People who work at home or on site without a workshop need somewhere to saw, plane, drill and glue. They need a folding workbench whose top is also a vice. One person carries it, sets it up without tools and stores it in a cupboard or car.

They clamp boards, pipes, tapered pieces and doors on edge. Doors need a taller gripping face than a thin top gives, and sometimes a sloping one. Flat work is held on top, and frames are pushed apart from inside. The grip must stay when the hand lets go, and the bench must stay open when bumped or lifted. It is used outdoors and kept in damp sheds. Nobody stands on it, but users steady it with a foot on whatever lies low.

We make 50,000 a year. Factory cost should stay under 24 euros, for a shelf price near 70. We are a tool and garden equipment maker with moulding, welding, machining, press and coating shops. Our regular suppliers cover castings, extrusions, timber products, forgings, turned and headed parts, springs, plating and standard hardware.

| Need | Target or limit |
|---|---|
| Load, evenly spread | 100 kg; no yielding at 1.5 times |
| Working height | 750 to 850 mm |
| Top, closed | at least 540 x 210 mm |
| Floor space | at most 700 x 700 mm |
| Vice opening | at least 80 mm |
| Flat work held on top | at least 210 mm wide |
| Grip, each end of the vice | 600 N from 50 N on the handle |
| Grip with tall face, or pushing apart | 600 N each end |
| Tall face | at least 100 mm, upright and at 45° |
| Taper | at least 5° each way |
| Accessory holes | 20 mm |
| Hard use | 100 N on any handle or catch; 500 N from a steadying foot |
| Folded, accessories removed | at most 210 mm thick, 1,050 mm long |
| Mass | at most 8.5 kg |

## Design

**What the loads come to**

1. *Two load cases size the bench.* The trestle carries 1,500 N (100 kg times 1.5). The vice sees 100 N on a handle, with the work held well above whatever guides the jaw. Height therefore matters as much as force.

**A vice that follows a taper**

2. *Two screws, 460 mm apart.* With one central screw, 1.2 kN gripped at the end of a 540 mm jaw would put 1.2 kN x 270 mm = 324 Nm on the guides, and the jaw could not follow a taper. Two screws, each with its own crank, solve both.

3. *M10 x 1.5 thread.* A 3 mm lead would halve the turning. Its lead angle is about 6°, though, close to the friction angle of a greased thread, which leaves little but the collar's friction to hold the grip when the work is hammered. M10 x 1.5 has 3°, and it is cheap to roll. With a 48 mm crank throw and friction taken high, at 0.15, thread and collar need 2.0 Nmm per newton. So 50 N gives 50 x 48 / 2.0 = 1.2 kN in the screw, and 100 N gives 2.4 kN. Guide friction leaves an estimated 1.6 kN at the jaw from 100 N.

4. *The rail takes the pull, not the crank.* Each rail is a 29 x 45 mm channel of 1.5 mm S355. Its end wall folds over the edges of the sides, and a 3 mm plate is welded behind it. The screw's collar bears outside on a hardened washer. A cross pin inside takes the push of opening. The crank carries only torque.

5. *A long, low nut guides the jaw.* The die-cast aluminium nut has 20 mm of thread. Its tongue runs in the rail's slot, and its 78 mm plate runs 0.2 mm under the rail's top, which stops the jaw from lifting.

6. *Cross slots let the jaw skew.* A skewed jaw needs more distance between its pivots. Each rear saddle has a slot giving 3.5 mm outward, so 460 mm can become 467 mm: arccos(460/467) = 9.9°. Round holes would jam the cranks against each other.

**Boards that stand up as tall jaws**

7. *Two 605 x 120 x 15 mm bamboo boards.* Fibreboard is cheaper but swells in a damp shed. Each board has twelve 20 mm holes. With the outer rows 94 mm behind the jaw edges and the jaw open 93 mm, moulded dogs hold 2 x 94 + 93 - 2 x 21 = 239 mm.

8. *Each board tilts on two brackets.* Upright, its broad face becomes a 120 mm jaw and its edge lands on the rails.

9. *A positive lock, not a clamp.* At 700 N, the brief's 600 N with a margin, on the top of an upright jaw, 84 mm above the pivots, each bracket must hold 59 Nm. Two friction faces at 10 mm radius would need about 20 kN, far beyond a wing nut. Instead a sprung cone enters a detent 18 mm from the pivot and takes 59 Nm / 18 mm = 3.3 kN. A full 100 N on the crank may bring an estimated 5.5 kN, and I check the lock's pieces at that. Detents at 0, 45 and 90° give the three positions. Level, a heel on the bracket stands on the saddle, and clamping presses it down.

**A trestle that locks itself**

10. *Spread legs in one plane.* Crossed legs between the same pivots and feet would be 784 mm long instead of 721 mm. They would also need two planes, and so wider rails. Legs splayed 18° pivot inside the rails, with foot centres 602 mm apart. A brace links each pair, so that spreading them levels the top.

11. *25 mm square tube, 0.8 mm wall.* With the jaw shut, the front feet take 59% of the load, 443 N each. At the upper crossbar hole that gives 443 N x 88 mm / 420 mm³ = 93 MPa, about 110 with the axial load and the outward flare of the feet, against 235. A 1.5 mm wall would add about 1.4 kg and break the mass limit. The thin tube cannot take a tightened screw, so steel sleeves carry the clamping force.

12. *A stay that passes centre.* Two links straighten, go 3.3° past straight and stop, flange on link. Pushing the legs together then presses them harder on the stop. Disc springs at the knee give about 2 Nm of friction. A force at the knee acts through 254 x 144.5 / 398.5 = 92 mm, so lifting it takes about 22 N. A foot's 500 N on the knee bends the short link with 319 N x 124.5 mm = 40 Nm where the stop lands, about 370 MPa. The long link gets 181 N x 254 mm = 46 Nm at its knee hole, which leaves 135 mm³: about 340 MPa. S235 would bend, and S355 would leave the long link only 4%, so both links are 2.5 mm S460.

13. *Two crossbars join the sides.* Each is held by two screws a leg, 54 mm apart, which resists sideways racking. Their holes store tools.

**Making 50,000 a year**

- Rails, saddles, brackets, links, braces and thrust plates: progressive dies. The bent S355 and S460 pieces use cold-forming strip for their tight radii. The three saddles share one die, with a turned or omitted slot punch.
- Crossbars: progressive die, then two bends on a brake.
- Legs: welded tube, bent, drilled and fitted with sawn sleeves.
- Sheet and tube are powder coated. Brackets are dip painted, because powder would fill their close holes.
- Boards: sawn from panel, routed from both faces and varnished. The front one is engraved with a rule and protractor.
- Cranks and dogs: moulded in glass-filled nylon. Feet: polypropylene. All need draft and even walls.
- Lead screws, pins, cones, rivets and leg bolts: cold headed and zinc plated.
- Drive nuts: die cast, then drilled and tapped.
- Washers over the rear saddles' slots: blanked from 3 mm S355 and zinc plated.
- Index springs: coiled from stainless wire.
- Bought: other screws, nuts and washers, clips, spring pins and disc springs.

**Putting it together**

1. Expand the sleeves into the legs and coat them. Rivet the stay links at the knee.
2. Pin the stays outside the legs and the braces inside. Fit the clips.
3. Bolt the crossbars between the sides and push on the feet.
4. Weld the thrust plates and front saddles to the rails, then coat them.
5. Fit the drive nuts from below and the rear saddles from above. Lay in the wall washers, run in the screws with their thrust washers, drive the thrust pins, and pin on the cranks.
6. Rivet the brackets to the saddles. Lay in cones, washers and springs, and press in the index pins.
7. Screw on the boards from below.
8. Lower the top over the legs, fit the leg bolts and push in the dogs.

**Against the brief**

- Load: met, about 110 MPa in the legs at 1.5 times.
- Height: met, 792 mm.
- Closed top: met, 605 x 240 mm.
- Floor space: met, about 605 x 630 mm.
- Opening: met, 93 mm. Flat work: met, 239 mm.
- Grip from 50 N: to be tested; estimate 0.8 kN at the jaw.
- Grip upright or spreading: to be tested; sized for 700 N.
- Tall face: met, 120 mm, upright and at 45°.
- Taper: met, 9.9°.
- Accessory holes: met, 20 mm.
- Hard use: to be tested. A full 100 N on a crank with upright jaws may bed the detents in by about 0.3 mm, leaving about 1° more play. The index pin also bears on the bracket's wall with 5.5 kN / (7.8 x 1.5 mm) = 470 MPa, within the 1.5 x 355 = 530 MPa usually allowed in a pin's hole.
- Foot load on the crossbar: to be tested, once bending and denting of its 0.8 mm sheet are worked out.
- Foot load on the stay, which lies about as low as the crossbars: to be tested. 500 N on the knee brings the short link to about 370 MPa and the long one to about 340, against 460. The stop's flange takes 46 Nm / 20 mm = 2.3 kN at its end and may bed in there. The flange's bending must be worked out before release; if it yields, it must reach further past the knee.
- Folded length: leg 721 mm plus 206 mm of rail, about 940 mm with the foot; met. Thickness: to be tested; estimate 183 mm.
- Mass: met, 7.5 kg.
- Grip when the hand lets go: met, 3° of lead against about 6° of friction.
- Staying open: met when lifted, as the legs' weight presses the knees on their stops. Bumps are to be tested; if 22 N at a knee proves too little, the discs must press harder.
- Set-up without tools: met, knees, cranks and buttons work by hand.
- Outdoors and damp sheds: not shown. Swelling of the varnished boards and rust inside the 0.8 mm legs are to be tested; the legs may need coating inside.
- Cost: not costed; pieces and assembly must be priced against the 24 euros before release. Served by the standard thread, pressed sheet, shared saddle die and single pivot pin.

I accept these trade-offs. The 1.5 mm pitch needs 62 turns for the full opening. One crank alone stops early, when the skewed jaw's corner meets the front board. Boards tilt only with the jaws at least 14 mm apart, or 34 mm with dogs in, and wider still while the other board stands at 45°. The lower pivot pins have about 1 mm of end float. A foot may sit lightly on an undersize tube until load presses it home.

design.py (build123d, millimetres) builds the pieces and their assembly, and ends with product, the parts list, where each made piece names the folder of its shop programs. Part 1 of 2:

FILE: design.py
"""Folding clamping workbench: two tilting bamboo jaws on twin lead screws, over a folding steel trestle."""
from math import acos, asin, cos, degrees, radians, sin, tan

from build123d import *

# Sized for 100 kg on the top, a foot's 500 N on a crossbar or stay, and 100 N on a knee or a knob. That pulls 2.4 kN in the screw and grips
# with 1.6 kN; upright, or spreading, the jaws are good for 700 N a screw.

# Layout
RAIL_X, RAIL_Z, BOARD_Z = 230, 722, 777  # side frames from the middle, top of the rails, underside of the boards
JAW_Y, GAP = -55, 50  # edge of the fixed jaw, and the opening as set
MAX_GAP = 93
PIVOT_Y, PIVOT_Z, SPLAY = 78, 686, 18  # leg bolts, and the lean of the legs
PLAY, BEND_R, DRAFT, WASHER_T, CLIP_T = 0.2, 1.5, 1, 1.6, 0.9
RAIL_T, PLATE_T, SADDLE_T, BRACKET_T, BAR_T, BRACE_T, LINK_T = 1.5, 3, 3, 1.5, 0.8, 1.2, 2.5  # sheet gauges
M5_HOLE, M6_HOLE, M8_HOLE, M10_HOLE, RIVET_HOLE, PIN_HOLE = 5.5, 6.6, 8.4, 10.5, 6.2, 8.4

# Boards
BOARD_L, BOARD_W, BOARD_T, EDGE_BREAK = 605, 120, 15, 1
DOG_HOLE, DOG_PITCH, DOG_ROW, DOG_END = 20, 80, 34, 277.5
DOG_HOLES = [(i * DOG_PITCH, y) for y in (-DOG_ROW, DOG_ROW) for i in range(-2, 3)] + [(DOG_END, 0), (-DOG_END, 0)]
NOTCH_X, NOTCH_R = 120, 6
PILOT_D, PILOT_DEPTH = 3.5, 12.5
TICK_W, TICK_DEPTH, RULE_L, RULE_STEP, RULE_Y = 1, 0.5, 600, 10, -58
SHORT_TICK, LONG_TICK = 3, 6
DIAL_Y, DIAL_R, DIAL_INNER_R, DIAL_STEP = -49, 60, 45, 5

# Legs; stations are measured down the tube from the leg bolt
TUBE, TUBE_R = 25, 2.5
TUBE_WALL, LEG_TOP = 0.8, 9
BRACE_TOP, BRACE_FOOT, STAY_END, BAR_SCREWS = 140, 365, 410, (437, 491)
FLARE_AT, FLARE, FLARE_R = 545, 5, 500
FOOT_W, FOOT_H, FOOT_R = 29, 27, 3
FOOT_SEAT, SOLE_T, FOOT_LEDGE, BEADS_Z, BEAD_W, BEAD_GRIP = 9, 3, 1.5, (10, 14, 18, 22), 2.5, 0.1
BOLT_D, BOLT_L, BOLT_FLATS, BOLT_CORNERS, BOLT_HEAD_H, BOLT_BREAK = 8, 45, 13, 14.6, 5.3, 0.8  # M8 x 45 with the head of ISO 4014
BOLT_PITCH, BOLT_PLAIN, RUN_OUT_D = 1.25, 30, 7.2

# Crossbars
BAR_L, BAR_TOP, BAR_FACE, BAR_BACK, BAR_NOTCH, BAR_CORNER = 484, 428, 70, 18.5, 25.5, 1.5
BAR_PLAY, BAR_R, BAR_RELIEF, LIP_W, LIP_L, HEM_R, HEM_W = 0.3, 1, 3, 7, 420, 0.7, 3.5
SLEEVE_D, SLEEVE_WALL = 8, 0.8
TOOL_HOLES, TOOL_SLOTS, TOOL_SLOT = {50: 11, 152: 19, 192: 19}, (-101, 0, 101), (36, 14)

# Braces and stays
LINK_W, LINK_CORNER, BRACE_R, LONG_R = 16, 2, 1.2, 2
BRACE_EDGE, BRACE_FLANGE, BRACE_END = 10.5, 10, -8  # pin to the flange's back, its width, its reach past the pin
LONG_L, LONG_EDGE, LONG_FLANGE, LONG_END = 254, 11.7, 10, 20
SHORT_L, JOGGLE, JOGGLE_FROM, JOGGLE_TO = 144.5, LINK_T, 10, 22
LOCK, FOLD = 3.3, 171.1  # the knee's bend: locked past straight, and folded

# Pins and rivets
HEAD_D, TILT_HEAD_D, HEAD_H, PIN_BREAK = 13, 11.5, 1.3, 0.5
RIVET_D, TAIL_D, TAIL_H, ROLL_D, ROLL_BORE, ROLL_H = 6, 9, 2, 11, 5.5, 1.2
PIN_D, PIN_L, PIN_GRIP, GROOVE_D, GROOVE_W = 8, 36, 31.6, 7, 0.95
DISC_D, DISC_BORE, DISC_T, DISC_FREE, DISC_H = 16, 8.2, 0.9, 1.25, 0.95  # DIN 2093 A 16, free and pressed to 1.1 kN

# Rails
RAIL_W, RAIL_H, RAIL_FRONT, RAIL_REAR, RAIL_CORNER = 29, 45, -147, 128, 10
WALL_H, WALL_NECK, WALL_RELIEF, WALL_CORNER, SCREW_DROP = 36, 21, 4.5, 1, 15

# Lead screws M10 x 1.5 and their nuts
THREAD_D, PITCH, THREAD_L, SHANK_D, SCREW_L = 10, 1.5, 125, 9, 216
JOURNAL_D, JOURNAL_L, STUB_L, COLLAR_D, COLLAR_T = 10, 16, 30, 16, 3
THRUST_T, WALL_WASHER_T, THRUST_PIN, THRUST_PIN_L, END_PLAY = 1.2, 2, 4, 18, 0.4
NUT_W, NUT_T, NUT_FRONT, NUT_REAR, NUT_CORNER, CAST_R, CAST_DRAFT = 23, 3, -50, 28, 2, 1, 2
BARREL_D, BARREL_L, POCKET_W, POCKET_L, KEEL_W, KEEL_L, KEEL_DROP, CHANNEL_W = 16, 20, 6, 14, 20, 20, 19.5, 11
TONGUE_W, TONGUE_FRONT, TONGUE_REAR, SLOT_W, POST_D, POST_H, POST_HOLE, SIDE_PLAY = 12.4, -49, 24, 13, 10, 2.6, 10.4, 3.5
SWIVEL_Y, SWIVEL_HOLE, SOCKET_FLATS, SOCKET_H, KEEPER_D, KEEPER_T = 34, 6.2, 10.2, 4, 16, 3

# Saddles and brackets; y runs from the end under the jaw edge
SUPPORT_INSET, TILT_Y, TILT_Z, INDEX_R = 20, 16, 36, 18  # the rivets that a board tilts on, and the index pin below them
SADDLE_L, SADDLE_W, SADDLE_BASE, SADDLE_FLARE = 64, 38, 31, 7
SADDLE_H, SADDLE_R, SADDLE_CROP, SADDLE_CORNER, STEP_W, STEP_CORNER = 48, 2.4, 26, 4, 21, 1.5
UPRIGHT, DETENTS, DETENT_D, TRACK_W, TILT_HOLE, TILT_D = 90, 3, 13, 8.4, 8, 7.9
BRACKET_R, BRACKET_L, BRACKET_W, BRACKET_H, BRACKET_CORNER = 2, 69, 42, 47, 8
HEEL_ROOT, HEEL_W = 32, 25
WINDOW_W, WINDOW_H, WINDOW_Z = 24, 34, 29
WING_X, WING_FRONT, WING_REAR, WING_CORNER, WING_SCREW_X, WING_SCREW_Y = 36, -7, 65, 4, 28, (3, 55)

# Index pins, their cones and their springs
INDEX_L, INDEX_D, BUTTON_D, BUTTON_H, BUTTON_EDGE, DIMPLE_D, DIMPLE_H, PUSH = 50, 7.4, 15, 3, 1, 5, 1, 6
SPRING_D, SPRING_WIRE, SPRING_COILS = 10.4, 0.8, 8
GUIDE_D, SEAT_D, SEAT_GRIP, CONE_D, CONE_L, CONE_ANGLE, CONE_DEPTH, SPRING_FREE = 7.8, 7.6, 0.05, 13.5, 7, 8, SADDLE_T, 45

# Cranks
THROW, ARM_D, ARM_T, ARM_EDGE = 48, 26, 16, 2.5
HUB_D, HUB_L, NOSE_D, NOSE_L, SPRING_PIN, SPRING_PIN_Y, HUB_PIN_HOLE = 23, 24, 21, 7, 5, 17, 5.4
KNOB_ROOT, KNOB_NECK, KNOB_D, KNOB_L, KNOB_RIM, KNOB_ROUND = 21, 4, 28.5, 51, 2, 0.8
CRANK_WALL, KNOB_FLOOR, ARM_RIB, HUB_CORE, HUB_BORE, HUB_RIB, RIB_ROUND = 2.5, 0.5, 1.5, 17.5, 10.6, 3.5, 0.6
SHROUD_D, SHROUD_L, NOSE_GAP = 17.8, 4.5, 0.5

# Dogs
DOG_W, DOG_L, DOG_H, DOG_WALL, DOG_SLOPE = 44, 42, 31, 2, (14, 8)
VEE_W, VEE_DEPTH, KNURL_PITCH, KNURL_DEPTH, TOP_GROOVES, FACE_GROOVES = 9, 3, 4, 0.5, 3, 13
DOG_FACE, PEG_D, PEG_L, PEG_WALL, PEG_LEAD = 3.5, 19.7, 25, 3, 1
CATCH_X, CATCH_W, CATCH_ROOT, CATCH_GAP, BARB_R, BARB_RAMP, BARB_L, BARB_ARC = 7.9, 8, 2, 1.5, 10.6, 1.5, 5, 36

# Worked out: the frames, and the pivots of one side in the middle plane
SIDES = (-1, 1)
FRONT = Pos(0, -PIVOT_Y, PIVOT_Z) * Rot(-SPLAY, 0, 0)
REAR = Rot(0, 0, 180) * FRONT
LOW_PIN = (FRONT * Pos(0, 0, -BRACE_FOOT)).position
HIGH_PIN, STAY_PIN = [(REAR * Pos(0, 0, -at)).position for at in (BRACE_TOP, STAY_END)]
BRACE_L, STAY_SPAN = (HIGH_PIN - LOW_PIN).length, (STAY_PIN - LOW_PIN).length
STAY_RISE = degrees(acos((LONG_L**2 + STAY_SPAN**2 - SHORT_L**2) / (2 * LONG_L * STAY_SPAN)))
KNEE = LOW_PIN + (STAY_PIN - LOW_PIN).normalized().rotate(Axis.X, STAY_RISE) * LONG_L
KNEE_BEND = (KNEE - LOW_PIN).get_angle(STAY_PIN - KNEE)
FLARE_END = Pos(FLARE_R, 0, -FLARE_AT) * Rot(0, -FLARE, 0) * Pos(-FLARE_R, 0, 0)
BAR_W = TUBE + 2 * BAR_T + BAR_PLAY
SHIN_L = (FRONT * FLARE_END).position.Z / cos(radians(SPLAY)) / cos(radians(FLARE))

# Worked out: the vice and its supports
SUPPORT_H, SADDLE_INSET = BOARD_Z - RAIL_Z, (BRACKET_W - SADDLE_W) / 2
CONE_AT, CONE_TIP = PUSH + SADDLE_INSET + SADDLE_T - CONE_DEPTH, DETENT_D - 2 * CONE_DEPTH * tan(radians(CONE_ANGLE))
CONE_TAPER = (CONE_D - CONE_TIP) / 2 / tan(radians(CONE_ANGLE))
SPRING_L = SADDLE_W - 2 * SADDLE_T + CONE_DEPTH - CONE_L - WASHER_T
TILT_SHOULDER, KNEE_GRIP = SADDLE_INSET + PLAY, 2 * (LINK_T + WASHER_T + DISC_H)
PLATE_Y, COLLAR_Y = RAIL_FRONT + RAIL_T + PLATE_T, RAIL_FRONT - THRUST_T
CRANK_PIN_AT = RAIL_FRONT - NOSE_GAP - SPRING_PIN_Y - COLLAR_Y
THRUST_PIN_AT = PLATE_Y + WALL_WASHER_T + END_PLAY + THRUST_PIN / 2 - COLLAR_Y
NUT_Y = JAW_Y + GAP + SUPPORT_INSET + SWIVEL_Y
SLOT_FROM, SLOT_TO = NUT_Y - GAP + TONGUE_FRONT - 1, NUT_Y + MAX_GAP - GAP + TONGUE_REAR
PILOTS = [(s * RAIL_X + w * WING_SCREW_X, BOARD_W / 2 - SUPPORT_INSET - y) for s in SIDES for w in SIDES for y in WING_SCREW_Y]
SCREW_Z = RAIL_Z - SCREW_DROP
ON, UNDER = (Align.CENTER, Align.CENTER, Align.MIN), (Align.CENTER, Align.CENTER, Align.MAX)


def bent(corners, radius, thickness):
    """Section of bent sheet with that inner radius: one face runs through the corners, and the metal lies on its right."""
    points = [Vector(c) for c in corners]
    with BuildSketch() as section:
        with BuildLine():
            at = points[0]
            for a, b, c in zip(points, points[1:], points[2:]):
                way, turn = (b - a).normalized(), (b - a).get_signed_angle(c - b, Vector(0, 0, 1))
                r = radius + thickness * (turn < 0)
                flat = Line(at, b - way * r * tan(radians(abs(turn) / 2)))
                at = JernArc(flat @ 1, way, r, turn) @ 1
            Line(at, points[-1])
            offset(amount=thickness, side=Side.RIGHT)
        make_face()
    return section.sketch


def make_rear_board():
    """The jaw edge, with two notches for upright rods, is at +y."""
    with BuildPart() as board:
        with BuildSketch():
            Rectangle(BOARD_L, BOARD_W)
            with Locations([(s * NOTCH_X, BOARD_W / 2) for s in SIDES]):
                Circle(NOTCH_R, mode=Mode.SUBTRACT)
        extrude(amount=BOARD_T)
        chamfer(board.edges().filter_by(Plane.XY), EDGE_BREAK)
        with Locations(DOG_HOLES):
            Hole(DOG_HOLE / 2)
        with Locations(PILOTS):
            Hole(PILOT_D / 2, PILOT_DEPTH)
    return board.part


def make_front_board():
    """The same board, with a rule and a protractor engraved."""
    with BuildPart() as board:
        add(make_rear_board())
        with BuildSketch(Plane.XY.offset(BOARD_T)):
            for length, count in ((LONG_TICK, RULE_L // RULE_STEP + 1), (SHORT_TICK, RULE_L // RULE_STEP)):
                with Locations((0, RULE_Y + length / 2)), GridLocations(RULE_STEP, 0, count, 1):
                    SlotCenterToCenter(length, TICK_W, rotation=90)
            with Locations((0, DIAL_Y)):
                with PolarLocations(DIAL_R - LONG_TICK / 2, 180 // DIAL_STEP - 1, DIAL_STEP, 180 - DIAL_STEP):
                    SlotCenterToCenter(LONG_TICK, TICK_W)
            for radius in (DIAL_R, DIAL_INNER_R):
                with BuildLine(mode=Mode.PRIVATE):
                    arc = CenterArc((0, DIAL_Y), radius, 0, 180)
                SlotArc(arc, TICK_W)
        extrude(amount=-TICK_DEPTH, dir=(0, 0, 1), mode=Mode.SUBTRACT)
    return board.part


def make_leg(pins):
    """Hangs from the leg bolt along -z and flares to +x; turned round, it serves the other side."""
    with BuildPart() as leg:
        with BuildSketch(Plane.XY.offset(LEG_TOP)):
            RectangleRounded(TUBE, TUBE, TUBE_R)
            offset(amount=-TUBE_WALL, mode=Mode.SUBTRACT)
        extrude(amount=-LEG_TOP - FLARE_AT)
        revolve(leg.faces().sort_by(Axis.Z)[0], Axis((FLARE_R, 0, -FLARE_AT), (0, -1, 0)), FLARE)
        extrude(leg.faces().sort_by(Axis.Z)[0], SHIN_L - FOOT_SEAT)
        with BuildSketch(Plane.YZ):
            Circle(M8_HOLE / 2)
            with Locations([(0, -s) for s in pins]):
                Circle(PIN_HOLE / 2)
        with BuildSketch(Plane.XZ):  # seats of the sleeves
            with Locations([(0, -s) for s in BAR_SCREWS]):
                Circle(SLEEVE_D / 2)
        extrude(amount=TUBE, both=True, mode=Mode.SUBTRACT)
    return leg.part


def make_front_leg():
    return make_leg([BRACE_FOOT])


def make_rear_leg():
    return make_leg([BRACE_TOP, STAY_END])


def make_right_foot():
    """A hard cap along the tube's axis, with its sole in the floor and a ledge under the whole of the tube's wall. The beads are
    0.2 mm tight on the painted tube."""
    floor = Plane(Rot(0, FLARE, 0) * Rot(SPLAY, 0, 0))
    with BuildPart() as hollow:
        with BuildSketch(Plane.XY.offset(FOOT_SEAT)):
            RectangleRounded(TUBE - 2 * FOOT_LEDGE, TUBE - 2 * FOOT_LEDGE, TUBE_R / 2)
        extrude(amount=-2 * FOOT_SEAT, taper=DRAFT)
        split(bisect_by=floor.offset(SOLE_T))
        with BuildSketch(Plane.XY.offset(FOOT_SEAT)):
            RectangleRounded(TUBE, TUBE, TUBE_R)
        extrude(amount=FOOT_H, taper=-DRAFT / 2)
    with BuildPart() as foot:
        with BuildSketch(Plane.XY.offset(FOOT_H)):
            RectangleRounded(FOOT_W, FOOT_W, FOOT_R)
        extrude(amount=-FOOT_H - FOOT_SEAT, taper=DRAFT)
        split(bisect_by=floor)
        add(hollow.part, mode=Mode.SUBTRACT)
        with BuildSketch(*[Plane.XY.offset(z) for z in BEADS_Z]):
            RectangleRounded(TUBE + FOOT_LEDGE, TUBE + FOOT_LEDGE, TUBE_R)
            RectangleRounded(TUBE - BEAD_GRIP, TUBE - BEAD_GRIP, TUBE_R - BEAD_GRIP / 2, mode=Mode.SUBTRACT)
        extrude(amount=BEAD_W, taper=DRAFT / 2)
    return foot.part


def make_left_foot():
    return mirror(make_right_foot(), Plane.XZ)


def make_sleeve():
    """Takes the pull of a crossbar screw off the thin tube. It runs through both walls, and its ends are expanded tight into them."""
    return make_ring(SLEEVE_D - 2 * SLEEVE_WALL, SLEEVE_D, TUBE)


def make_leg_bolt():
    """The thread is short, so that both walls of the leg turn on the plain shank."""
    with BuildPart() as bolt:
        Cylinder(BOLT_CORNERS / 2, BOLT_HEAD_H, align=ON)
        chamfer(bolt.edges().sort_by(Axis.Z)[-1], BOLT_BREAK)
        Cylinder(BOLT_D / 2, BOLT_L, align=UNDER)
        with BuildSketch():
            RegularPolygon(BOLT_FLATS / 2, 6, major_radius=False)
        extrude(amount=BOLT_L, both=True, mode=Mode.INTERSECT)
        with Locations((0, 0, -BOLT_PLAIN - BOLT_PITCH)):
            add(make_ring(RUN_OUT_D, BOLT_FLATS, BOLT_PITCH), mode=Mode.SUBTRACT)
    return bolt.part


def make_crossbar():
    """A channel with a deep, lipped face at -y and a hemmed back. Its top lies level on the leaning legs, and is notched so that
    the ears straddle them, with room for the paint."""
    half, rise = BAR_W / 2, BAR_W * tan(radians(SPLAY))
    with BuildPart() as bar:
        with BuildSketch(Plane.YZ):
            add(bent([(-half, -BAR_FACE), (-half, 0), (half, rise), (half, -BAR_BACK)], BAR_R, BAR_T))
        extrude(amount=BAR_L / 2, both=True)
        with BuildSketch(Plane.YZ):
            add(bent([(LIP_W - half, -BAR_FACE - BAR_RELIEF), (-half, -BAR_FACE - BAR_RELIEF), (-half, -BAR_FACE)], BAR_R, BAR_T))
            with BuildLine():
                back = Line((half, -BAR_BACK), (half, -BAR_BACK - BAR_T))
                hem = JernArc(back @ 1, back % 1, HEM_R + BAR_T, -180)
                PolarLine(hem @ 1, HEM_W, 90)
                offset(amount=BAR_T, side=Side.RIGHT)
            make_face()
        extrude(amount=LIP_L / 2, both=True)
        with Locations((0, -BAR_RELIEF, -BAR_RELIEF), (0, BAR_RELIEF, rise - 2 * BAR_RELIEF)), GridLocations(BAR_L, 0, 2, 1):
            Box(2 * BAR_NOTCH, BAR_W, BAR_W, align=ON, mode=Mode.SUBTRACT)
        ears = bar.edges().filter_by(Axis.Y).group_by(Axis.X)
        fillet(ears[0] + ears[1] + ears[-2] + ears[-1], BAR_CORNER)
        with BuildSketch(Pos(0, 0, rise / 2) * Rot(SPLAY, 0, 0)):
            for x, d in TOOL_HOLES.items():
                with GridLocations(2 * x, 0, 2, 1):
                    Circle(d / 2)
            with Locations([(x, 0) for x in TOOL_SLOTS]):
                SlotOverall(*TOOL_SLOT)
        extrude(amount=2 * BAR_T, both=True, mode=Mode.SUBTRACT)
        with Locations([Pos(s * RAIL_X, 0, BAR_TOP - at) * Rot(90, 0, 0) for s in SIDES for at in BAR_SCREWS]):
            Hole(M6_HOLE / 2)
    return bar.part


def make_angle_link(length, edge, flange, end, radius, thickness):
    """Strip with a flange along its upper edge; the pivots lie on x, either side of the origin."""
    with BuildPart() as link:
        with BuildSketch(Plane.YZ):
            add(bent([(edge, flange), (edge, 0), (-LINK_W / 2, 0)], radius, thickness))
        extrude(amount=length / 2 + end, both=True)
        fillet(link.edges().filter_by(Axis.Z).group_by(Axis.Y)[0] + link.edges().filter_by(Axis.Y).group_by(Axis.Z)[-1], LINK_CORNER)
        if end < 0:  # round eyes beyond the flange
            with BuildSketch():
                SlotCenterToCenter(length, LINK_W)
            extrude(amount=thickness)
        with GridLocations(length, 0, 2, 1):
            Hole(PIN_HOLE / 2)
    return link.part


def make_brace():
    return make_angle_link(BRACE_L, BRACE_EDGE, BRACE_FLANGE, BRACE_END, BRACE_R, BRACE_T)


def make_long_link():
    """The flange runs on past the knee and lands on the short link: the stop past centre."""
    return make_angle_link(LONG_L, LONG_EDGE, LONG_FLANGE, LONG_END, LONG_R, LINK_T)


def make_short_link():
    """Pinned at the origin, and joggled out to pass the long link."""
    with BuildPart() as link:
        with BuildSketch(Plane.XZ):
            add(bent([(SHORT_L + LINK_W, JOGGLE), (JOGGLE_TO, JOGGLE), (JOGGLE_FROM, 0), (-LINK_W, 0)], LINK_T, LINK_T))
        extrude(amount=LINK_W, both=True)
        with BuildSketch():
            SlotCenterPoint((SHORT_L / 2, 0), (SHORT_L, 0), LINK_W)
        extrude(amount=LINK_W, both=True, mode=Mode.INTERSECT)
        with Locations((0, 0), (SHORT_L, 0)):
            Hole(PIN_HOLE / 2)
    return link.part


def make_pivot_pin():
    """Flat head, and a groove for a DIN 6799 clip of size 7."""
    with BuildPart() as pin:
        Cylinder(HEAD_D / 2, HEAD_H, align=ON)
        Cylinder(PIN_D / 2, PIN_L, align=UNDER)
        rims = pin.edges().filter_by(GeomType.CIRCLE).sort_by(Axis.Z)
        chamfer([rims[0], rims[-1]], PIN_BREAK)
        with Locations((0, 0, -PIN_GRIP - GROOVE_W)):
            add(make_ring(GROOVE_D, HEAD_D, GROOVE_W), mode=Mode.SUBTRACT)
    return pin.part


def make_index_pin():
    """A dimpled button, a sliding guide in the bracket's inner wall, a knurled seat for the cone, and a plain shank for spring and washer."""
    with BuildPart() as pin:
        Cylinder(BUTTON_D / 2, BUTTON_H, align=ON)
        chamfer(pin.edges().sort_by(Axis.Z)[-1], BUTTON_EDGE)
        for d, length in ((GUIDE_D, CONE_AT), (SEAT_D, CONE_AT + CONE_L), (INDEX_D, INDEX_L)):
            Cylinder(d / 2, length, align=UNDER)
        chamfer(pin.edges().sort_by(Axis.Z)[0], PIN_BREAK)
        with Locations((0, 0, BUTTON_H)):
            Cone(0, DIMPLE_D / 2, DIMPLE_H, align=UNDER, mode=Mode.SUBTRACT)
    return pin.part

def make_index_cone():
    """The spring wedges it into a detent of the saddle's inner wall: too slim to be thrown out, too steep to stick."""
    with BuildPart() as cone:
        with BuildSketch(Plane.XZ):
            bore = (SEAT_D - SEAT_GRIP) / 2
            Polygon((bore, 0), (CONE_TIP / 2, 0), (CONE_D / 2, CONE_TAPER), (CONE_D / 2, CONE_L), (bore, CONE_L), align=None)
        revolve(axis=Axis.Z)
    return cone.part

def make_tilt_rivet(tail_d=TAIL_D):
    """The bracket turns on the shoulder, the saddle is riveted tight on the shank. With the tail at the shank's size it is the blank."""
    with BuildPart() as rivet:
        Cylinder(TILT_HEAD_D / 2, HEAD_H, align=ON)
        chamfer(rivet.edges().sort_by(Axis.Z)[-1], PIN_BREAK)
        Cylinder(TILT_D / 2, TILT_SHOULDER, align=UNDER)
        Cylinder(RIVET_D / 2, TILT_SHOULDER + SADDLE_T, align=UNDER)
        with Locations((0, 0, -TILT_SHOULDER - SADDLE_T)):
            Cylinder(tail_d / 2, TAIL_H * (TAIL_D / tail_d) ** 2, align=UNDER)
    return rivet.part


def make_knee_rivet(tail_d=ROLL_D):
    """Semi-tubular, with no shoulder: the tail is rolled down until the disc springs are nearly flat, however thick links and paint are.
    With the tail at the shank's size it is the blank."""
    with BuildPart() as rivet:
        Cylinder(HEAD_D / 2, HEAD_H, align=ON)
        chamfer(rivet.edges().sort_by(Axis.Z)[-1], PIN_BREAK)
        Cylinder(PIN_D / 2, KNEE_GRIP, align=UNDER)
        with Locations((0, 0, -KNEE_GRIP)):
            Cylinder(tail_d / 2, ROLL_H * (ROLL_D**2 - ROLL_BORE**2) / (tail_d**2 - ROLL_BORE**2), align=UNDER)
        with Locations((0, 0, WASHER_T - KNEE_GRIP)):
            Cylinder(ROLL_BORE / 2, KNEE_GRIP, align=UNDER, mode=Mode.SUBTRACT)
    return rivet.part


def make_rail():
    """Channel, open below, with a slot for the drive nut. The end wall folds down over the sides' edges."""
    half = RAIL_W / 2
    with BuildPart() as rail:
        with BuildSketch(Plane.XZ.offset(-RAIL_REAR)):
            add(bent([(-half, -RAIL_H), (-half, 0), (half, 0), (half, -RAIL_H)], BEND_R, RAIL_T))
        extrude(amount=RAIL_REAR - RAIL_FRONT - RAIL_T - PLAY / 2, dir=(0, -1, 0))
        fillet(rail.edges().filter_by(Axis.X).group_by(Axis.Z)[0].group_by(Axis.Y)[-1], RAIL_CORNER)
        with Locations((0, RAIL_FRONT)):
            Box(RAIL_W, 2 * WALL_RELIEF, 2 * WALL_RELIEF, mode=Mode.SUBTRACT)
        with BuildSketch(Plane.YZ):
            add(bent([(RAIL_FRONT, -WALL_RELIEF), (RAIL_FRONT, 0), (RAIL_FRONT + WALL_RELIEF, 0)], BEND_R, RAIL_T))
        extrude(amount=WALL_NECK / 2, both=True)
        with BuildSketch(Plane.XZ.offset(-RAIL_FRONT)):
            with Locations((0, -(WALL_H + WALL_RELIEF) / 2)):
                RectangleRounded(RAIL_W, WALL_H - WALL_RELIEF, WALL_CORNER)
            with Locations((0, -SCREW_DROP)):
                Circle(M10_HOLE / 2, mode=Mode.SUBTRACT)
        extrude(amount=-RAIL_T)
        with BuildSketch():
            with Locations((0, (SLOT_FROM + SLOT_TO) / 2)):
                RectangleRounded(SLOT_W, SLOT_TO - SLOT_FROM, NUT_CORNER)
        with BuildSketch(Plane.YZ):
            with Locations([(s * PIVOT_Y, PIVOT_Z - RAIL_Z) for s in SIDES]):
                Circle(M8_HOLE / 2)
        extrude(amount=RAIL_W, both=True, mode=Mode.SUBTRACT)
    return rail.part


def make_thrust_plate():
    """Welded into the rail against its end wall, below the bend, where it takes the screw's pull."""
    top = RAIL_T + BEND_R
    with BuildPart() as plate:
        with BuildSketch():
            with Locations((0, SCREW_DROP - (WALL_H + top) / 2)):
                RectangleRounded(RAIL_W - 2 * RAIL_T - 2 * PLAY, WALL_H - top, PLATE_T)
            Circle(M10_HOLE / 2, mode=Mode.SUBTRACT)
        extrude(amount=PLATE_T)
    return plate.part


def make_saddle():
    """Flared U with the tilt rivets' holes, the index track and a step for the bracket's heel; under the front board it is welded to the rail."""
    side = [(SADDLE_W / 2, SADDLE_H), (SADDLE_W / 2, SADDLE_FLARE), (SADDLE_BASE / 2, 0)]
    with BuildPart() as saddle:
        with BuildSketch(Plane.XZ):
            add(bent(side + [(-x, z) for x, z in side[::-1]], SADDLE_R, SADDLE_T))
        extrude(amount=SADDLE_L, dir=(0, 1, 0))
        fillet(saddle.edges().filter_by(Axis.X).group_by(Axis.Z)[-1].group_by(Axis.Y)[0], SADDLE_H - TILT_Z)
        chamfer(saddle.edges().filter_by(Axis.X).group_by(Axis.Z)[-1].group_by(Axis.Y)[-1], SADDLE_CROP)
        fillet(saddle.edges(Select.LAST).filter_by(Axis.X), SADDLE_CORNER)
        with BuildSketch():
            RectangleRounded(STEP_W, BRACKET_L + STEP_CORNER, STEP_CORNER, align=(Align.CENTER, Align.MIN))
        extrude(amount=SADDLE_T)
        with BuildSketch(Plane.YZ.shift_origin((0, TILT_Y, TILT_Z))):  # track and detents
            Circle(RIVET_HOLE / 2)
            with BuildLine(mode=Mode.PRIVATE):
                track = CenterArc((0, 0), INDEX_R, -90, UPRIGHT)
            SlotArc(track, TRACK_W)
            with PolarLocations(INDEX_R, DETENTS, -90, UPRIGHT, endpoint=True):
                Circle(DETENT_D / 2)
        extrude(amount=SADDLE_W, both=True, mode=Mode.SUBTRACT)
    return saddle.part


def make_slotted_saddle(outward=1):
    """The right rear saddle swivels on the drive nut's post. Its cross slot runs outward: with the left one it centres the straight jaw,
    and gives the 7 mm that the jaw needs with one end shut and the other wide open."""
    with BuildPart() as saddle:
        add(make_saddle())
        with BuildSketch():
            SlotCenterPoint((outward * SIDE_PLAY / 2, SWIVEL_Y), (0, SWIVEL_Y), POST_HOLE)
        extrude(amount=SADDLE_T, mode=Mode.SUBTRACT)
    return saddle.part


def make_swivel_saddle():
    return make_slotted_saddle(-1)


def make_bracket():
    """Wraps the saddle's outer end and carries the index pin; two wings take the board screws. Level, its heel stands on the saddle.
    The holes for rivet and pin are staggered by their play, so that the index cone takes it up and wedges the heel down."""
    half, bottom = BRACKET_W / 2, SUPPORT_H - BRACKET_H
    shoulder = SUPPORT_H - BRACKET_R - 2 * BRACKET_T
    with BuildPart() as bracket:
        with BuildSketch(Plane.XZ.offset(-WING_FRONT)):
            add(bent([(half - BRACKET_T, shoulder), (half - BRACKET_T, SUPPORT_H), (WING_X, SUPPORT_H)], BRACKET_R, BRACKET_T))
        extrude(amount=WING_REAR - WING_FRONT, dir=(0, 1, 0))
        fillet(bracket.edges().filter_by(Axis.Z).group_by(Axis.X)[-1], WING_CORNER)
        with BuildSketch(Plane.YZ.offset(half)):
            Polygon((WING_FRONT, shoulder), (0, shoulder + WING_FRONT), (0, shoulder), align=None)
        extrude(amount=-BRACKET_T)
        with Locations([(WING_SCREW_X, y, SUPPORT_H) for y in WING_SCREW_Y]):
            Hole(M5_HOLE / 2)
        mirror(about=Plane.YZ)
        with BuildSketch(Plane.XY.offset(bottom)):
            add(bent([(-half, 0), (-half, BRACKET_L), (half, BRACKET_L), (half, 0)], BRACKET_R, BRACKET_T))
        extrude(amount=shoulder - bottom, dir=(0, 0, 1))
        fillet(bracket.edges().filter_by(Axis.X).group_by(Axis.Z)[0].group_by(Axis.Y)[0], BRACKET_CORNER)
        with BuildSketch(Plane.XZ.offset(-BRACKET_L)):
            Polygon((-HEEL_W / 2, SADDLE_T), (HEEL_W / 2, SADDLE_T), (HEEL_ROOT / 2, bottom), (-HEEL_ROOT / 2, bottom), align=None)
        extrude(amount=BRACKET_T)
        with BuildSketch(Plane.XZ.offset(-BRACKET_L)):
            with Locations((0, WINDOW_Z)):
                SlotOverall(WINDOW_H, WINDOW_W, rotation=90)
        with BuildSketch(Plane.YZ):
            with Locations((TILT_Y - (TILT_HOLE - TILT_D) / 2, TILT_Z), (TILT_Y + (TILT_HOLE - GUIDE_D) / 2, TILT_Z - INDEX_R)):
                Circle(TILT_HOLE / 2)
        extrude(amount=BRACKET_W, both=True, mode=Mode.SUBTRACT)
    return bracket.part


def make_lead_screw():
    """Along +z from the collar's thrust face. The collar stands outside the end wall and takes the pull of clamping; the stub before it
    carries the crank, and a cross pin behind the thrust plate takes the push of opening."""
    with BuildPart() as screw:
        Cylinder(JOURNAL_D / 2, STUB_L, align=UNDER)
        Cylinder(COLLAR_D / 2, COLLAR_T, align=UNDER)
        Cylinder(JOURNAL_D / 2, JOURNAL_L, align=ON)
        Cylinder(SHANK_D / 2, SCREW_L, align=ON)
        with Locations((0, 0, SCREW_L)):
            Cylinder(THREAD_D / 2, THREAD_L, align=UNDER)
        with Locations(Pos(0, 0, CRANK_PIN_AT) * Rot(0, 90, 0)):
            Hole(SPRING_PIN / 2)
        with Locations(Pos(0, 0, THRUST_PIN_AT) * Rot(90, 0, 0)):
            Hole(THRUST_PIN / 2)
    return screw.part


def make_drive_nut(tapped=True):
    """Origin on the rail's top face, at the swivel post. The plate slides under the rail's top and the tongue in its slot; the saddle is
    drawn down on the tongue by a bolt, whose head lies in the socket between two ribs. The barrel stands ahead, clear of the rear leg."""
    under, rear = Plane.XY.offset(-RAIL_T - PLAY - NUT_T), NUT_FRONT + BARREL_L
    flank = [(BARREL_D / 2, NUT_FRONT), (BARREL_D / 2, rear), (KEEL_W / 2, -KEEL_L / 2), (KEEL_W / 2, KEEL_L / 2), (BARREL_D / 2, NUT_REAR)]
    with BuildPart() as nut:
        with BuildSketch(under):
            Polygon(*flank, *[(-x, y) for x, y in flank[::-1]], align=None)
            with Locations((0, NUT_REAR)):
                RectangleRounded(CHANNEL_W, 2 * (NUT_REAR - rear), CAST_R, mode=Mode.SUBTRACT)
        extrude(amount=-KEEL_DROP)
        draft(nut.faces().filter_by(Axis.Z, reverse=True), under, -CAST_DRAFT)
        with BuildSketch(Plane.XZ):
            with Locations((0, -KEEL_DROP)):
                Rectangle(NUT_W, BARREL_D, align=(Align.CENTER, Align.MAX))
            with Locations((0, -SCREW_DROP)):
                Circle(BARREL_D / 2, mode=Mode.SUBTRACT)
        with BuildSketch(Plane.YZ):
            Polygon((rear, -KEEL_DROP), (rear - 1, -2 * SCREW_DROP), (NUT_REAR, -2 * SCREW_DROP), (NUT_REAR, under.origin.Z - NUT_T),
                    (KEEL_L / 2, -KEEL_DROP), align=None)
        extrude(amount=-NUT_FRONT, both=True, mode=Mode.SUBTRACT)
        with BuildSketch(under):
            with Locations((0, (NUT_FRONT + NUT_REAR) / 2)):
                RectangleRounded(NUT_W, NUT_REAR - NUT_FRONT, NUT_CORNER)
        extrude(amount=NUT_T, taper=CAST_DRAFT)
        with BuildSketch():
            with Locations((0, (TONGUE_FRONT + TONGUE_REAR) / 2)):
                RectangleRounded(TONGUE_W, TONGUE_REAR - TONGUE_FRONT, NUT_CORNER)
        extrude(amount=-RAIL_T - PLAY)
        fillet(nut.edges().group_by(Axis.Z)[-1], CAST_R / 2)
        with BuildSketch():
            Circle(POST_D / 2)
        extrude(amount=POST_H, taper=DRAFT)
        with BuildSketch(under):
            Rectangle(BARREL_D, BARREL_D)
            RegularPolygon(SOCKET_FLATS / 2, 6, major_radius=False, rotation=30, mode=Mode.SUBTRACT)
        extrude(amount=-SOCKET_H, taper=CAST_DRAFT)
        with BuildSketch(under):
            Circle(SWIVEL_HOLE / 2)
        with BuildSketch(Pos(0, NUT_FRONT + BARREL_L / 2, (BARREL_D / 2 - SCREW_DROP))):
            RectangleRounded(POCKET_W, POCKET_L, NUT_CORNER)
        extrude(amount=SCREW_DROP, taper=-CAST_DRAFT, mode=Mode.SUBTRACT)
        if tapped:
            with Locations(Pos(0, NUT_FRONT, -SCREW_DROP) * Rot(90, 0, 0)):
                Hole(THREAD_D / 2)
    return nut.part


def make_swivel_washer():
    """Bridges the saddle's slot above the post. The lock nut on it is drawn up until the saddle swivels with no lift."""
    return make_ring(M6_HOLE, KEEPER_D, KEEPER_T)


def hub_socket():
    """The hollow of the crank's hub: its mouth shrouds the screw's collar and washer; four ribs centre the stub, and two back the spring pin."""
    with BuildPart() as socket:
        with BuildSketch(Plane.XZ) as section:
            Circle(HUB_CORE / 2)
            Rectangle(HUB_D, HUB_RIB, mode=Mode.SUBTRACT)
            Rectangle(HUB_RIB, HUB_D, mode=Mode.SUBTRACT)
            Circle(HUB_BORE / 2)
            fillet(section.vertices(), RIB_ROUND)
        extrude(amount=HUB_L + ARM_T - CRANK_WALL)
        draft(socket.faces().filter_by(Axis.Y, reverse=True), Plane.XZ, DRAFT / 2)
        with BuildSketch(Plane.XZ):
            Circle(SHROUD_D / 2)
        extrude(amount=SHROUD_L, taper=DRAFT)
    return socket.part


def make_crank():
    """The hub's face is at the origin and the knob points to -y; the arm is a shell, open behind."""
    lean, slope = asin((ARM_D - KNOB_ROOT) / 2 / THROW), tan(radians(DRAFT))
    flank = [(d / 2 * cos(lean), z - d / 2 * sin(lean)) for d, z in ((KNOB_ROOT, -THROW), (ARM_D, 0))]
    back, face, root, mouth = Plane.XZ.offset(HUB_L), -HUB_L - ARM_T, KNOB_ROOT / 2, KNOB_D / 2
    with BuildPart() as crank:
        with BuildSketch(back) as arm:
            Polygon(*flank, *[(-x, z) for x, z in flank[::-1]], align=None)
            Circle(ARM_D / 2)
            with Locations((0, -THROW)):
                Circle(root)
        extrude(amount=ARM_T)
        fillet(crank.edges().group_by(Axis.Y)[0], ARM_EDGE)
        for s in SIDES:
            split(bisect_by=Plane(Pos(0, face) * Rot(0, 0, s * DRAFT) * Rot(-90, 0, 0)))
        with BuildSketch():
            Polygon((0, 0), (0, -HUB_L), (HUB_D / 2, -HUB_L), (HUB_D / 2 - slope * (HUB_L - NOSE_L), -NOSE_L),
                    (NOSE_D / 2, -NOSE_L), (NOSE_D / 2 - slope * NOSE_L, 0), align=None)
        revolve(axis=Axis.Y)
        with BuildSketch(Pos(0, face, -THROW)) as knob:
            Polygon((0, ARM_T), (0, -KNOB_FLOOR), (root - CRANK_WALL, -KNOB_FLOOR), (mouth - KNOB_RIM, -KNOB_L),
                    (mouth, -KNOB_L), (root, -KNOB_NECK), (root, ARM_T), align=None)
            rim, _, floor, _ = knob.vertices().group_by(Axis.Y)
            fillet([*rim, floor.sort_by(Axis.X)[-1]], KNOB_ROUND)
        revolve(axis=Axis((0, 0, -THROW), (0, 1, 0)))
        with BuildSketch(back):
            offset(arm.sketch_local, -CRANK_WALL, mode=Mode.ADD)
            Circle(HUB_D / 2, mode=Mode.SUBTRACT)
            Rectangle(ARM_RIB, 4 * THROW, mode=Mode.SUBTRACT)
        extrude(amount=ARM_T - CRANK_WALL, dir=(0, -1, 0), taper=DRAFT, mode=Mode.SUBTRACT)
        add(hub_socket(), mode=Mode.SUBTRACT)
        with Locations(Pos(0, -SPRING_PIN_Y) * Rot(0, 90, 0)):
            Hole(HUB_PIN_HOLE / 2)
    return crank.part


def make_dog():
    """Chequered face at +y, V grooves for round work, four pockets from behind, and a hollow peg with a catch that clicks under the board."""
    half, mid, face = DOG_W / 2, DOG_H / 2, DOG_L / 2
    side = [(half, 0), (half, mid - VEE_W / 2), (half - VEE_DEPTH, mid), (half, mid + VEE_W / 2), (half, DOG_H), (VEE_W / 2, DOG_H)]
    with BuildPart() as dog:
        with BuildSketch(Plane.XZ) as section:
            Polygon(*side, (0, DOG_H - VEE_DEPTH), *[(-x, z) for x, z in side[::-1]], align=None)
        extrude(amount=face)
        with BuildSketch(Plane.XZ):
            with Locations([(s * (VEE_W + DOG_W) / 4, DOG_H) for s in SIDES]), GridLocations(KNURL_PITCH, 0, TOP_GROOVES, 1):
                RegularPolygon(KNURL_DEPTH, 4)
        extrude(amount=face, mode=Mode.SUBTRACT)
        draft(dog.faces().filter_by(Axis.Y, reverse=True), Plane.XZ, DRAFT / 2)
        mirror(about=Plane.XZ)
        with BuildSketch(Plane.XZ.offset(face)):
            offset(section.sketch_local, -DOG_WALL, kind=Kind.INTERSECTION, mode=Mode.ADD)
            with Locations((0, mid)):
                Rectangle(DOG_W, DOG_WALL, mode=Mode.SUBTRACT)
                Rectangle(DOG_WALL, DOG_H, mode=Mode.SUBTRACT)
        extrude(amount=DOG_L - DOG_FACE, dir=(0, 1, 0), taper=DRAFT / 2, mode=Mode.SUBTRACT)
        with BuildSketch(Plane.YZ):
            Polygon((-face, DOG_H - DOG_SLOPE[1]), (DOG_SLOPE[0] - face, DOG_H), (-face, DOG_H), align=None)
        with BuildSketch():
            Polygon((0, face - VEE_DEPTH), (VEE_W / 2, face), (-VEE_W / 2, face), align=None)
        extrude(amount=DOG_W, both=True, mode=Mode.SUBTRACT)
        for s in SIDES:
            with BuildSketch(Pos(0, face, mid) * Rot(0, s * 45, 0)):
                with GridLocations(KNURL_PITCH, 0, FACE_GROOVES, 1):
                    RegularPolygon(KNURL_DEPTH, 4)
            extrude(amount=DOG_W, both=True, mode=Mode.SUBTRACT)
        with Locations((0, 0, DOG_WALL / 2)):
            Cylinder(PEG_D / 2, PEG_L + DOG_WALL / 2, align=UNDER)
        chamfer(dog.edges().sort_by(Axis.Z)[0], PEG_LEAD)
        with BuildSketch(Plane.XY.offset(-PEG_L)):
            Circle(PEG_D / 2 - PEG_WALL)
            split(bisect_by=Plane.YZ.offset(CATCH_X - CATCH_GAP - DOG_WALL), keep=Keep.BOTTOM)
        extrude(amount=PEG_L, taper=DRAFT, mode=Mode.SUBTRACT)
        with BuildSketch(Plane.XY.offset(-CATCH_ROOT)):
            lean = tan(radians(DRAFT))
            relief = [(CATCH_X, 0), (CATCH_X + lean * CATCH_W / 2, CATCH_W / 2), (PEG_D, CATCH_W / 2), (CATCH_X - CATCH_GAP - lean * PEG_D, PEG_D)]
            Polygon(*relief, (CATCH_X - CATCH_GAP, 0), align=None)
            mirror(about=Plane.XZ)
        extrude(amount=PEG_L, dir=(0, 0, -1), mode=Mode.SUBTRACT)
        with BuildSketch(Plane.XZ.rotated((0, 0, -BARB_ARC / 2))):
            with Locations((0, -BOARD_T)):
                Polygon((PEG_D / 2 - PLAY, -BARB_L), (BARB_R, -BARB_RAMP), (PEG_D / 2 - PLAY, 0), align=None)
        revolve(axis=Axis.Z, revolution_arc=BARB_ARC)
    return dog.part


def make_ring(bore, outside, thickness, gap=0):
    """A washer; with a gap, a shaft clip or a spring pin."""
    with BuildPart() as ring:
        with BuildSketch():
            Circle(outside / 2)
            Circle(bore / 2, mode=Mode.SUBTRACT)
            if gap:
                Rectangle(outside, gap, align=(Align.MIN, Align.CENTER), mode=Mode.SUBTRACT)
        extrude(amount=thickness)
    return ring.part


def make_index_spring():
    return make_ring(SPRING_D - 2 * SPRING_WIRE, SPRING_D, SPRING_L)


def make_disc_spring():
    """At its free height, so that the rim stands below z = 0, in what it presses on."""
    bore, rim, low = DISC_BORE / 2, DISC_D / 2, DISC_H - DISC_FREE
    with BuildPart() as disc:
        with BuildSketch(Plane.XZ):
            Polygon((bore, DISC_H), (bore, DISC_H - DISC_T), (rim, low), (rim, low + DISC_T), align=None)
        revolve(axis=Axis.Z)
    return disc.part


def make_bolt(d, length, flats, height):
    with BuildPart() as bolt:
        with BuildSketch():
            RegularPolygon(flats / 2, 6, major_radius=False)
        extrude(amount=height)
        Cylinder(d / 2, length, align=UNDER)
    return bolt.part


def make_nut(d, flats, height, overall):
    with BuildPart() as nut:
        with BuildSketch():
            RegularPolygon(flats / 2, 6, major_radius=False)
        extrude(amount=height)
        Cylinder(0.45 * flats, overall, align=ON)
        Hole(d / 2)
    return nut.part


def make_screw(d, length, head_d, head_h):
    with BuildPart() as screw:
        Cylinder(head_d / 2, head_h, align=ON)
        fillet(screw.edges().sort_by(Axis.Z)[-1], 0.6 * head_h)
        Cylinder(d / 2, length, align=UNDER)
    return screw.part


def across(s, out, pivot, facing=1):
    """On a pivot of side s, so far out from that side's middle plane; z points outward, or inward if facing is -1."""
    return Plane((s * (RAIL_X + out), pivot.Y, pivot.Z), (0, 0, -1), (s * facing, 0, 0)).location


def between(s, out, front, rear, facing=1):
    """Midway between two pivots, with x along them and y upward."""
    return Plane(across(s, out, (front + rear) / 2).position, (rear - front) * s * facing, (s * facing, 0, 0)).location


def beside(s):
    """A leg's place in its frame."""
    return Pos(s * RAIL_X, 0) * Rot(0, 0, 90 - 90 * s)


if __name__ == "__main__":
    # Places on the top
    supports = [Pos(0, JAW_Y - SUPPORT_INSET, RAIL_Z) * Rot(0, 0, 180), Pos(0, JAW_Y + GAP + SUPPORT_INSET, RAIL_Z)]
    tilt_axes = [(at * Pos(0, TILT_Y, TILT_Z)).position for at in supports]
    buttons = [across(s, -BRACKET_W / 2 - PUSH, p, -1) * Pos(INDEX_R, 0) * Rot(0, 0, -90 * s * end)
               for end, p in zip(SIDES, tilt_axes) for s in SIDES]
    spring_seats = [at * Pos(0, 0, -CONE_AT - CONE_L - SPRING_L) for at in buttons]
    boards = [Pos(0, JAW_Y - BOARD_W / 2, BOARD_Z), Pos(0, JAW_Y + GAP + BOARD_W / 2, BOARD_Z) * Rot(0, 0, 180)]

    dogs = [at * Pos(s * 2 * DOG_PITCH, DOG_ROW, BOARD_T) for at in boards for s in SIDES]
    hubs = [Pos(s * RAIL_X, RAIL_FRONT - NOSE_GAP, SCREW_Z) for s in SIDES]

    collars = [Pos(s * RAIL_X, COLLAR_Y, SCREW_Z) * Rot(-90, 0, 0) for s in SIDES]
    posts = [Pos(s * RAIL_X, NUT_Y, RAIL_Z) for s in SIDES]

    # Places on the trestle
    FACE = TUBE / 2
    bar_screws = [frame * Pos(s * RAIL_X, -FACE - BAR_T, -at) * Rot(90, 0, 0) for frame in (FRONT, REAR) for at in BAR_SCREWS for s in SIDES]
    sleeves = [at * Pos(0, 0, -BAR_T - TUBE) for at in bar_screws]
    bar_seats = [at * Pos(0, 0, -BAR_W if i % 4 < 2 else -BAR_T - TUBE) for i, at in enumerate(bar_screws)]  # the lower nuts lie below the ears
    leg_bolts, sole, flip = [FRONT.position, REAR.position], FLARE_END * Pos(0, 0, -SHIN_L), Rot(180, 0, 0)
    stay_x, short_x = [FACE + washers * WASHER_T + PLAY for washers in (1, 2)]
    pins = [(LOW_PIN, stay_x + LINK_T + PLAY), (HIGH_PIN, FACE), (STAY_PIN, short_x + LINK_T + PLAY)]

    front_leg, rear_leg, left_foot, right_foot = make_front_leg(), make_rear_leg(), make_left_foot(), make_right_foot()
    crossbar, brace, long_link, short_link = make_crossbar(), make_brace(), make_long_link(), make_short_link()
    rail, saddle, bracket, lead_screw, drive_nut = make_rail(), make_saddle(), make_bracket(), make_lead_screw(), make_drive_nut()
    pin, knee_rivet, crank, dog = make_pivot_pin(), make_knee_rivet(), make_crank(), make_dog()
    index_pin, index_cone, index_spring, clip = make_index_pin(), make_index_cone(), make_index_spring(), make_ring(GROOVE_D, 14, CLIP_T, 6)
    tilt_rivet, thrust_plate, swivel_washer, leg_bolt = make_tilt_rivet(), make_thrust_plate(), make_swivel_washer(), make_leg_bolt()
    washer6, washer8, nut6 = make_ring(6.4, 12, WASHER_T), make_ring(8.4, 16, WASHER_T), make_nut(6, 10, 5.2, 7)
    sleeve, disc, thrust_pin = make_sleeve(), make_disc_spring(), make_ring(2.4, THRUST_PIN, THRUST_PIN_L, 0.5)
    assembly = Compound(children=[
        boards[0] * make_front_board(),  # Front board-1
        boards[1] * make_rear_board(),  # Rear board-1
        *[at * dog for at in dogs],  # Dog
        *[at * Pos(x, y, -BRACKET_T) * flip * make_screw(4.8, 13, 9.1, 4) for at in boards for x, y in PILOTS],  # Board screw
        *[Pos(s * RAIL_X, 0) * at * bracket for at in supports for s in SIDES],  # Bracket
        *[Pos(s * RAIL_X, 0) * supports[0] * saddle for s in SIDES],  # Saddle
        Pos(-RAIL_X, 0) * supports[1] * make_swivel_saddle(),  # Swivel saddle-1
        Pos(RAIL_X, 0) * supports[1] * make_slotted_saddle(),  # Slotted saddle-1
        *[across(s, w * (BRACKET_W / 2 + PLAY), p, w) * tilt_rivet for p in tilt_axes for w in SIDES for s in SIDES],  # Tilt rivet
        *[at * index_pin for at in buttons],  # Index pin
        *[at * Pos(0, 0, -CONE_AT) * flip * index_cone for at in buttons],  # Index cone
        *[at * index_spring for at in spring_seats],  # Index spring
        *[at * flip * washer8 for at in spring_seats],  # Index washer
        *[Pos(s * RAIL_X, 0, RAIL_Z) * rail for s in SIDES],  # Rail
        *[Pos(s * RAIL_X, PLATE_Y, SCREW_Z) * Rot(90, 0, 0) * thrust_plate for s in SIDES],  # Thrust plate
        *[Pos(s * RAIL_X, PLATE_Y, SCREW_Z) * Rot(-90, 0, 0) * make_ring(10.5, 20, WALL_WASHER_T) for s in SIDES],  # Wall washer
        *[at * drive_nut for at in posts],  # Drive nut
        *[at * Pos(0, 0, -RAIL_T - PLAY - NUT_T) * Rot(180, 0, 30) * make_bolt(6, 20, 10, 4) for at in posts],  # Swivel screw
        *[at * Pos(0, 0, SADDLE_T) * swivel_washer for at in posts],  # Swivel washer
        *[at * Pos(0, 0, SADDLE_T + KEEPER_T) * nut6 for at in posts],  # Swivel nut
        *[at * lead_screw for at in collars],  # Lead screw
        *[at * make_ring(10.1, COLLAR_D, THRUST_T) for at in collars],  # Thrust washer
        *[at * Pos(0, THRUST_PIN_L / 2, THRUST_PIN_AT) * Rot(90, 0, 0) * thrust_pin for at in collars],  # Thrust pin
        *[at * crank for at in hubs],  # Crank
        *[at * Pos(-11, -SPRING_PIN_Y) * Rot(0, 90, 0) * make_ring(3, SPRING_PIN, 22, 0.5) for at in hubs],  # Spring pin
        *[FRONT * beside(s) * front_leg for s in SIDES],  # Front leg
        *[REAR * beside(-s) * rear_leg for s in SIDES],  # Rear leg
        *[frame * beside(-1) * sole * left_foot for frame in (FRONT, REAR)],  # Left foot
        *[frame * beside(1) * sole * right_foot for frame in (FRONT, REAR)],  # Right foot
        *[across(s, RAIL_W / 2 + WASHER_T, p) * leg_bolt for p in leg_bolts for s in SIDES],  # Leg bolt
        *[across(s, w * RAIL_W / 2, p, w) * washer8 for w in SIDES for p in leg_bolts for s in SIDES],  # Leg washer
        *[across(s, -RAIL_W / 2 - WASHER_T, p, -1) * make_nut(8, 13, 6.8, 9.2) for p in leg_bolts for s in SIDES],  # Leg nut
        *[frame * Pos(0, BAR_W / 2 - BAR_T - FACE, -BAR_TOP) * crossbar for frame in (FRONT, REAR)],  # Crossbar
        *[at * sleeve for at in sleeves],  # Sleeve
        *[at * make_bolt(6, 40, 10, 4) for at in bar_screws],  # Crossbar screw
        *[at * flip * washer6 for at in bar_seats],  # Crossbar washer
        *[at * flip * Pos(0, 0, WASHER_T) * nut6 for at in bar_seats],  # Crossbar nut
        *[between(s, -FACE - PLAY, LOW_PIN, HIGH_PIN, -1) * brace for s in SIDES],  # Brace
        *[between(s, stay_x, LOW_PIN, KNEE) * long_link for s in SIDES],  # Long link
        *[Plane(across(s, short_x, STAY_PIN).position, KNEE - STAY_PIN, (s, 0, 0)).location * short_link for s in SIDES],  # Short link
        *[across(s, stay_x, KNEE, -1) * knee_rivet for s in SIDES],  # Knee rivet
        *[across(s, stay_x + LINK_T, KNEE) * make_ring(8.4, 15, WASHER_T) for s in SIDES],  # Knee spacer
        *[across(s, short_x + JOGGLE + LINK_T + (1 - w) * DISC_H, KNEE, w) * disc for w in (1, -1) for s in SIDES],  # Disc spring
        *[across(s, stay_x + KNEE_GRIP - WASHER_T, KNEE) * washer8 for s in SIDES],  # Knee washer
        *[across(s, x, p) * pin for p, x in pins for s in SIDES],  # Pivot pin
        *[across(s, FACE + i * WASHER_T, p) * washer8 for p, i in ((LOW_PIN, 0), (STAY_PIN, 0), (STAY_PIN, 1)) for s in SIDES],  # Stay washer
        *[across(s, FACE - PIN_GRIP + i * WASHER_T, HIGH_PIN) * washer8 for i in (2, 1, 0) for s in SIDES],  # Brace washer
        *[across(s, x - PIN_GRIP, p, -1) * clip for p, x in pins for s in SIDES],  # Clip
    ])

    def copies(name, *numbers):
        return [f"{name}-{n}" for n in numbers]

    def run(name, last, first=1):
        return copies(name, *range(first, last + 1))

    def put(names, way, travel=60):
        return {"put": names, "from": Vector(way), "travel": travel}

    def made(material, finish, *names, **more):
        return {n: {"folder": n.lower().replace(" ", "_"), "material": material, "finish": finish, **more} for n in names}

    def hinge(name, on, moves, at, axis=(1, 0, 0), **more):
        return {"name": name, "type": "hinge", "on": on, "moves": moves, "at": at, "axis": axis, **more}

    def thread(male, d, pitch, start, end):
        return {"male": male, "d": d, "pitch": pitch, "from": start, "to": end}

    X, Y, Z = Vector(1, 0, 0), Vector(0, 1, 0), Vector(0, 0, 1)
    HANDS = (("left", -1, 1), ("right", 1, 2))  # odd copies are on the left, even ones on the right
    BOARD = {1: "front board", 2: "front board", 3: "rear board", 4: "rear board"}
    SADDLE = {1: "Saddle-1", 2: "Saddle-2", 3: "Swivel saddle-1", 4: "Slotted saddle-1"}
    RIVETS = {1: (1, 3), 2: (2, 4), 3: (5, 7), 4: (6, 8)}
    SLEEVES = {"Front leg-1": (1, 3), "Front leg-2": (2, 4), "Rear leg-1": (6, 8), "Rear leg-2": (5, 7)}
    OPEN, SHUT = 360 * (GAP - MAX_GAP) / PITCH, 360 * GAP / PITCH
    KNOBS_UP = 5.5 * 360  # the odd half turn leaves the knobs clear of the folding legs
    LOCKED, FOLDED = -LOCK - KNEE_BEND, FOLD - KNEE_BEND

    def both(joint, value):
        return {f"{hand} {joint}": value for hand, s, n in HANDS}

    def pushed(depth, *numbers):
        return {f"button {n}": depth for n in numbers}

    def side_frame(hand, s, n):
        out = X * s
        return {"group": f"{hand} side", "steps": [
            {"group": f"{hand} stay", "steps": [
                {"put": copies("Knee rivet", n)},
                *[put(copies(name, n), out) for name in ("Long link", "Knee spacer", "Short link", "Disc spring")],
                put(copies("Disc spring", n + 2), out), put(copies("Knee washer", n), out)]},
            {"put": [f"@{hand} stay"]}, put(copies("Pivot pin", n, n + 4), out), put(copies("Stay washer", n + 4), -out),
            put(copies("Stay washer", n, n + 2), -out), put([f"@Front leg-{n}"], -out), put([f"@Rear leg-{n}"], -out),
            put(copies("Pivot pin", n + 2), out),
            put(copies("Brace", n), -out), *[put([washer], -out) for washer in copies("Brace washer", n, n + 2, n + 4)],
            put(copies("Clip", n, n + 2, n + 4), Z, 12)]}
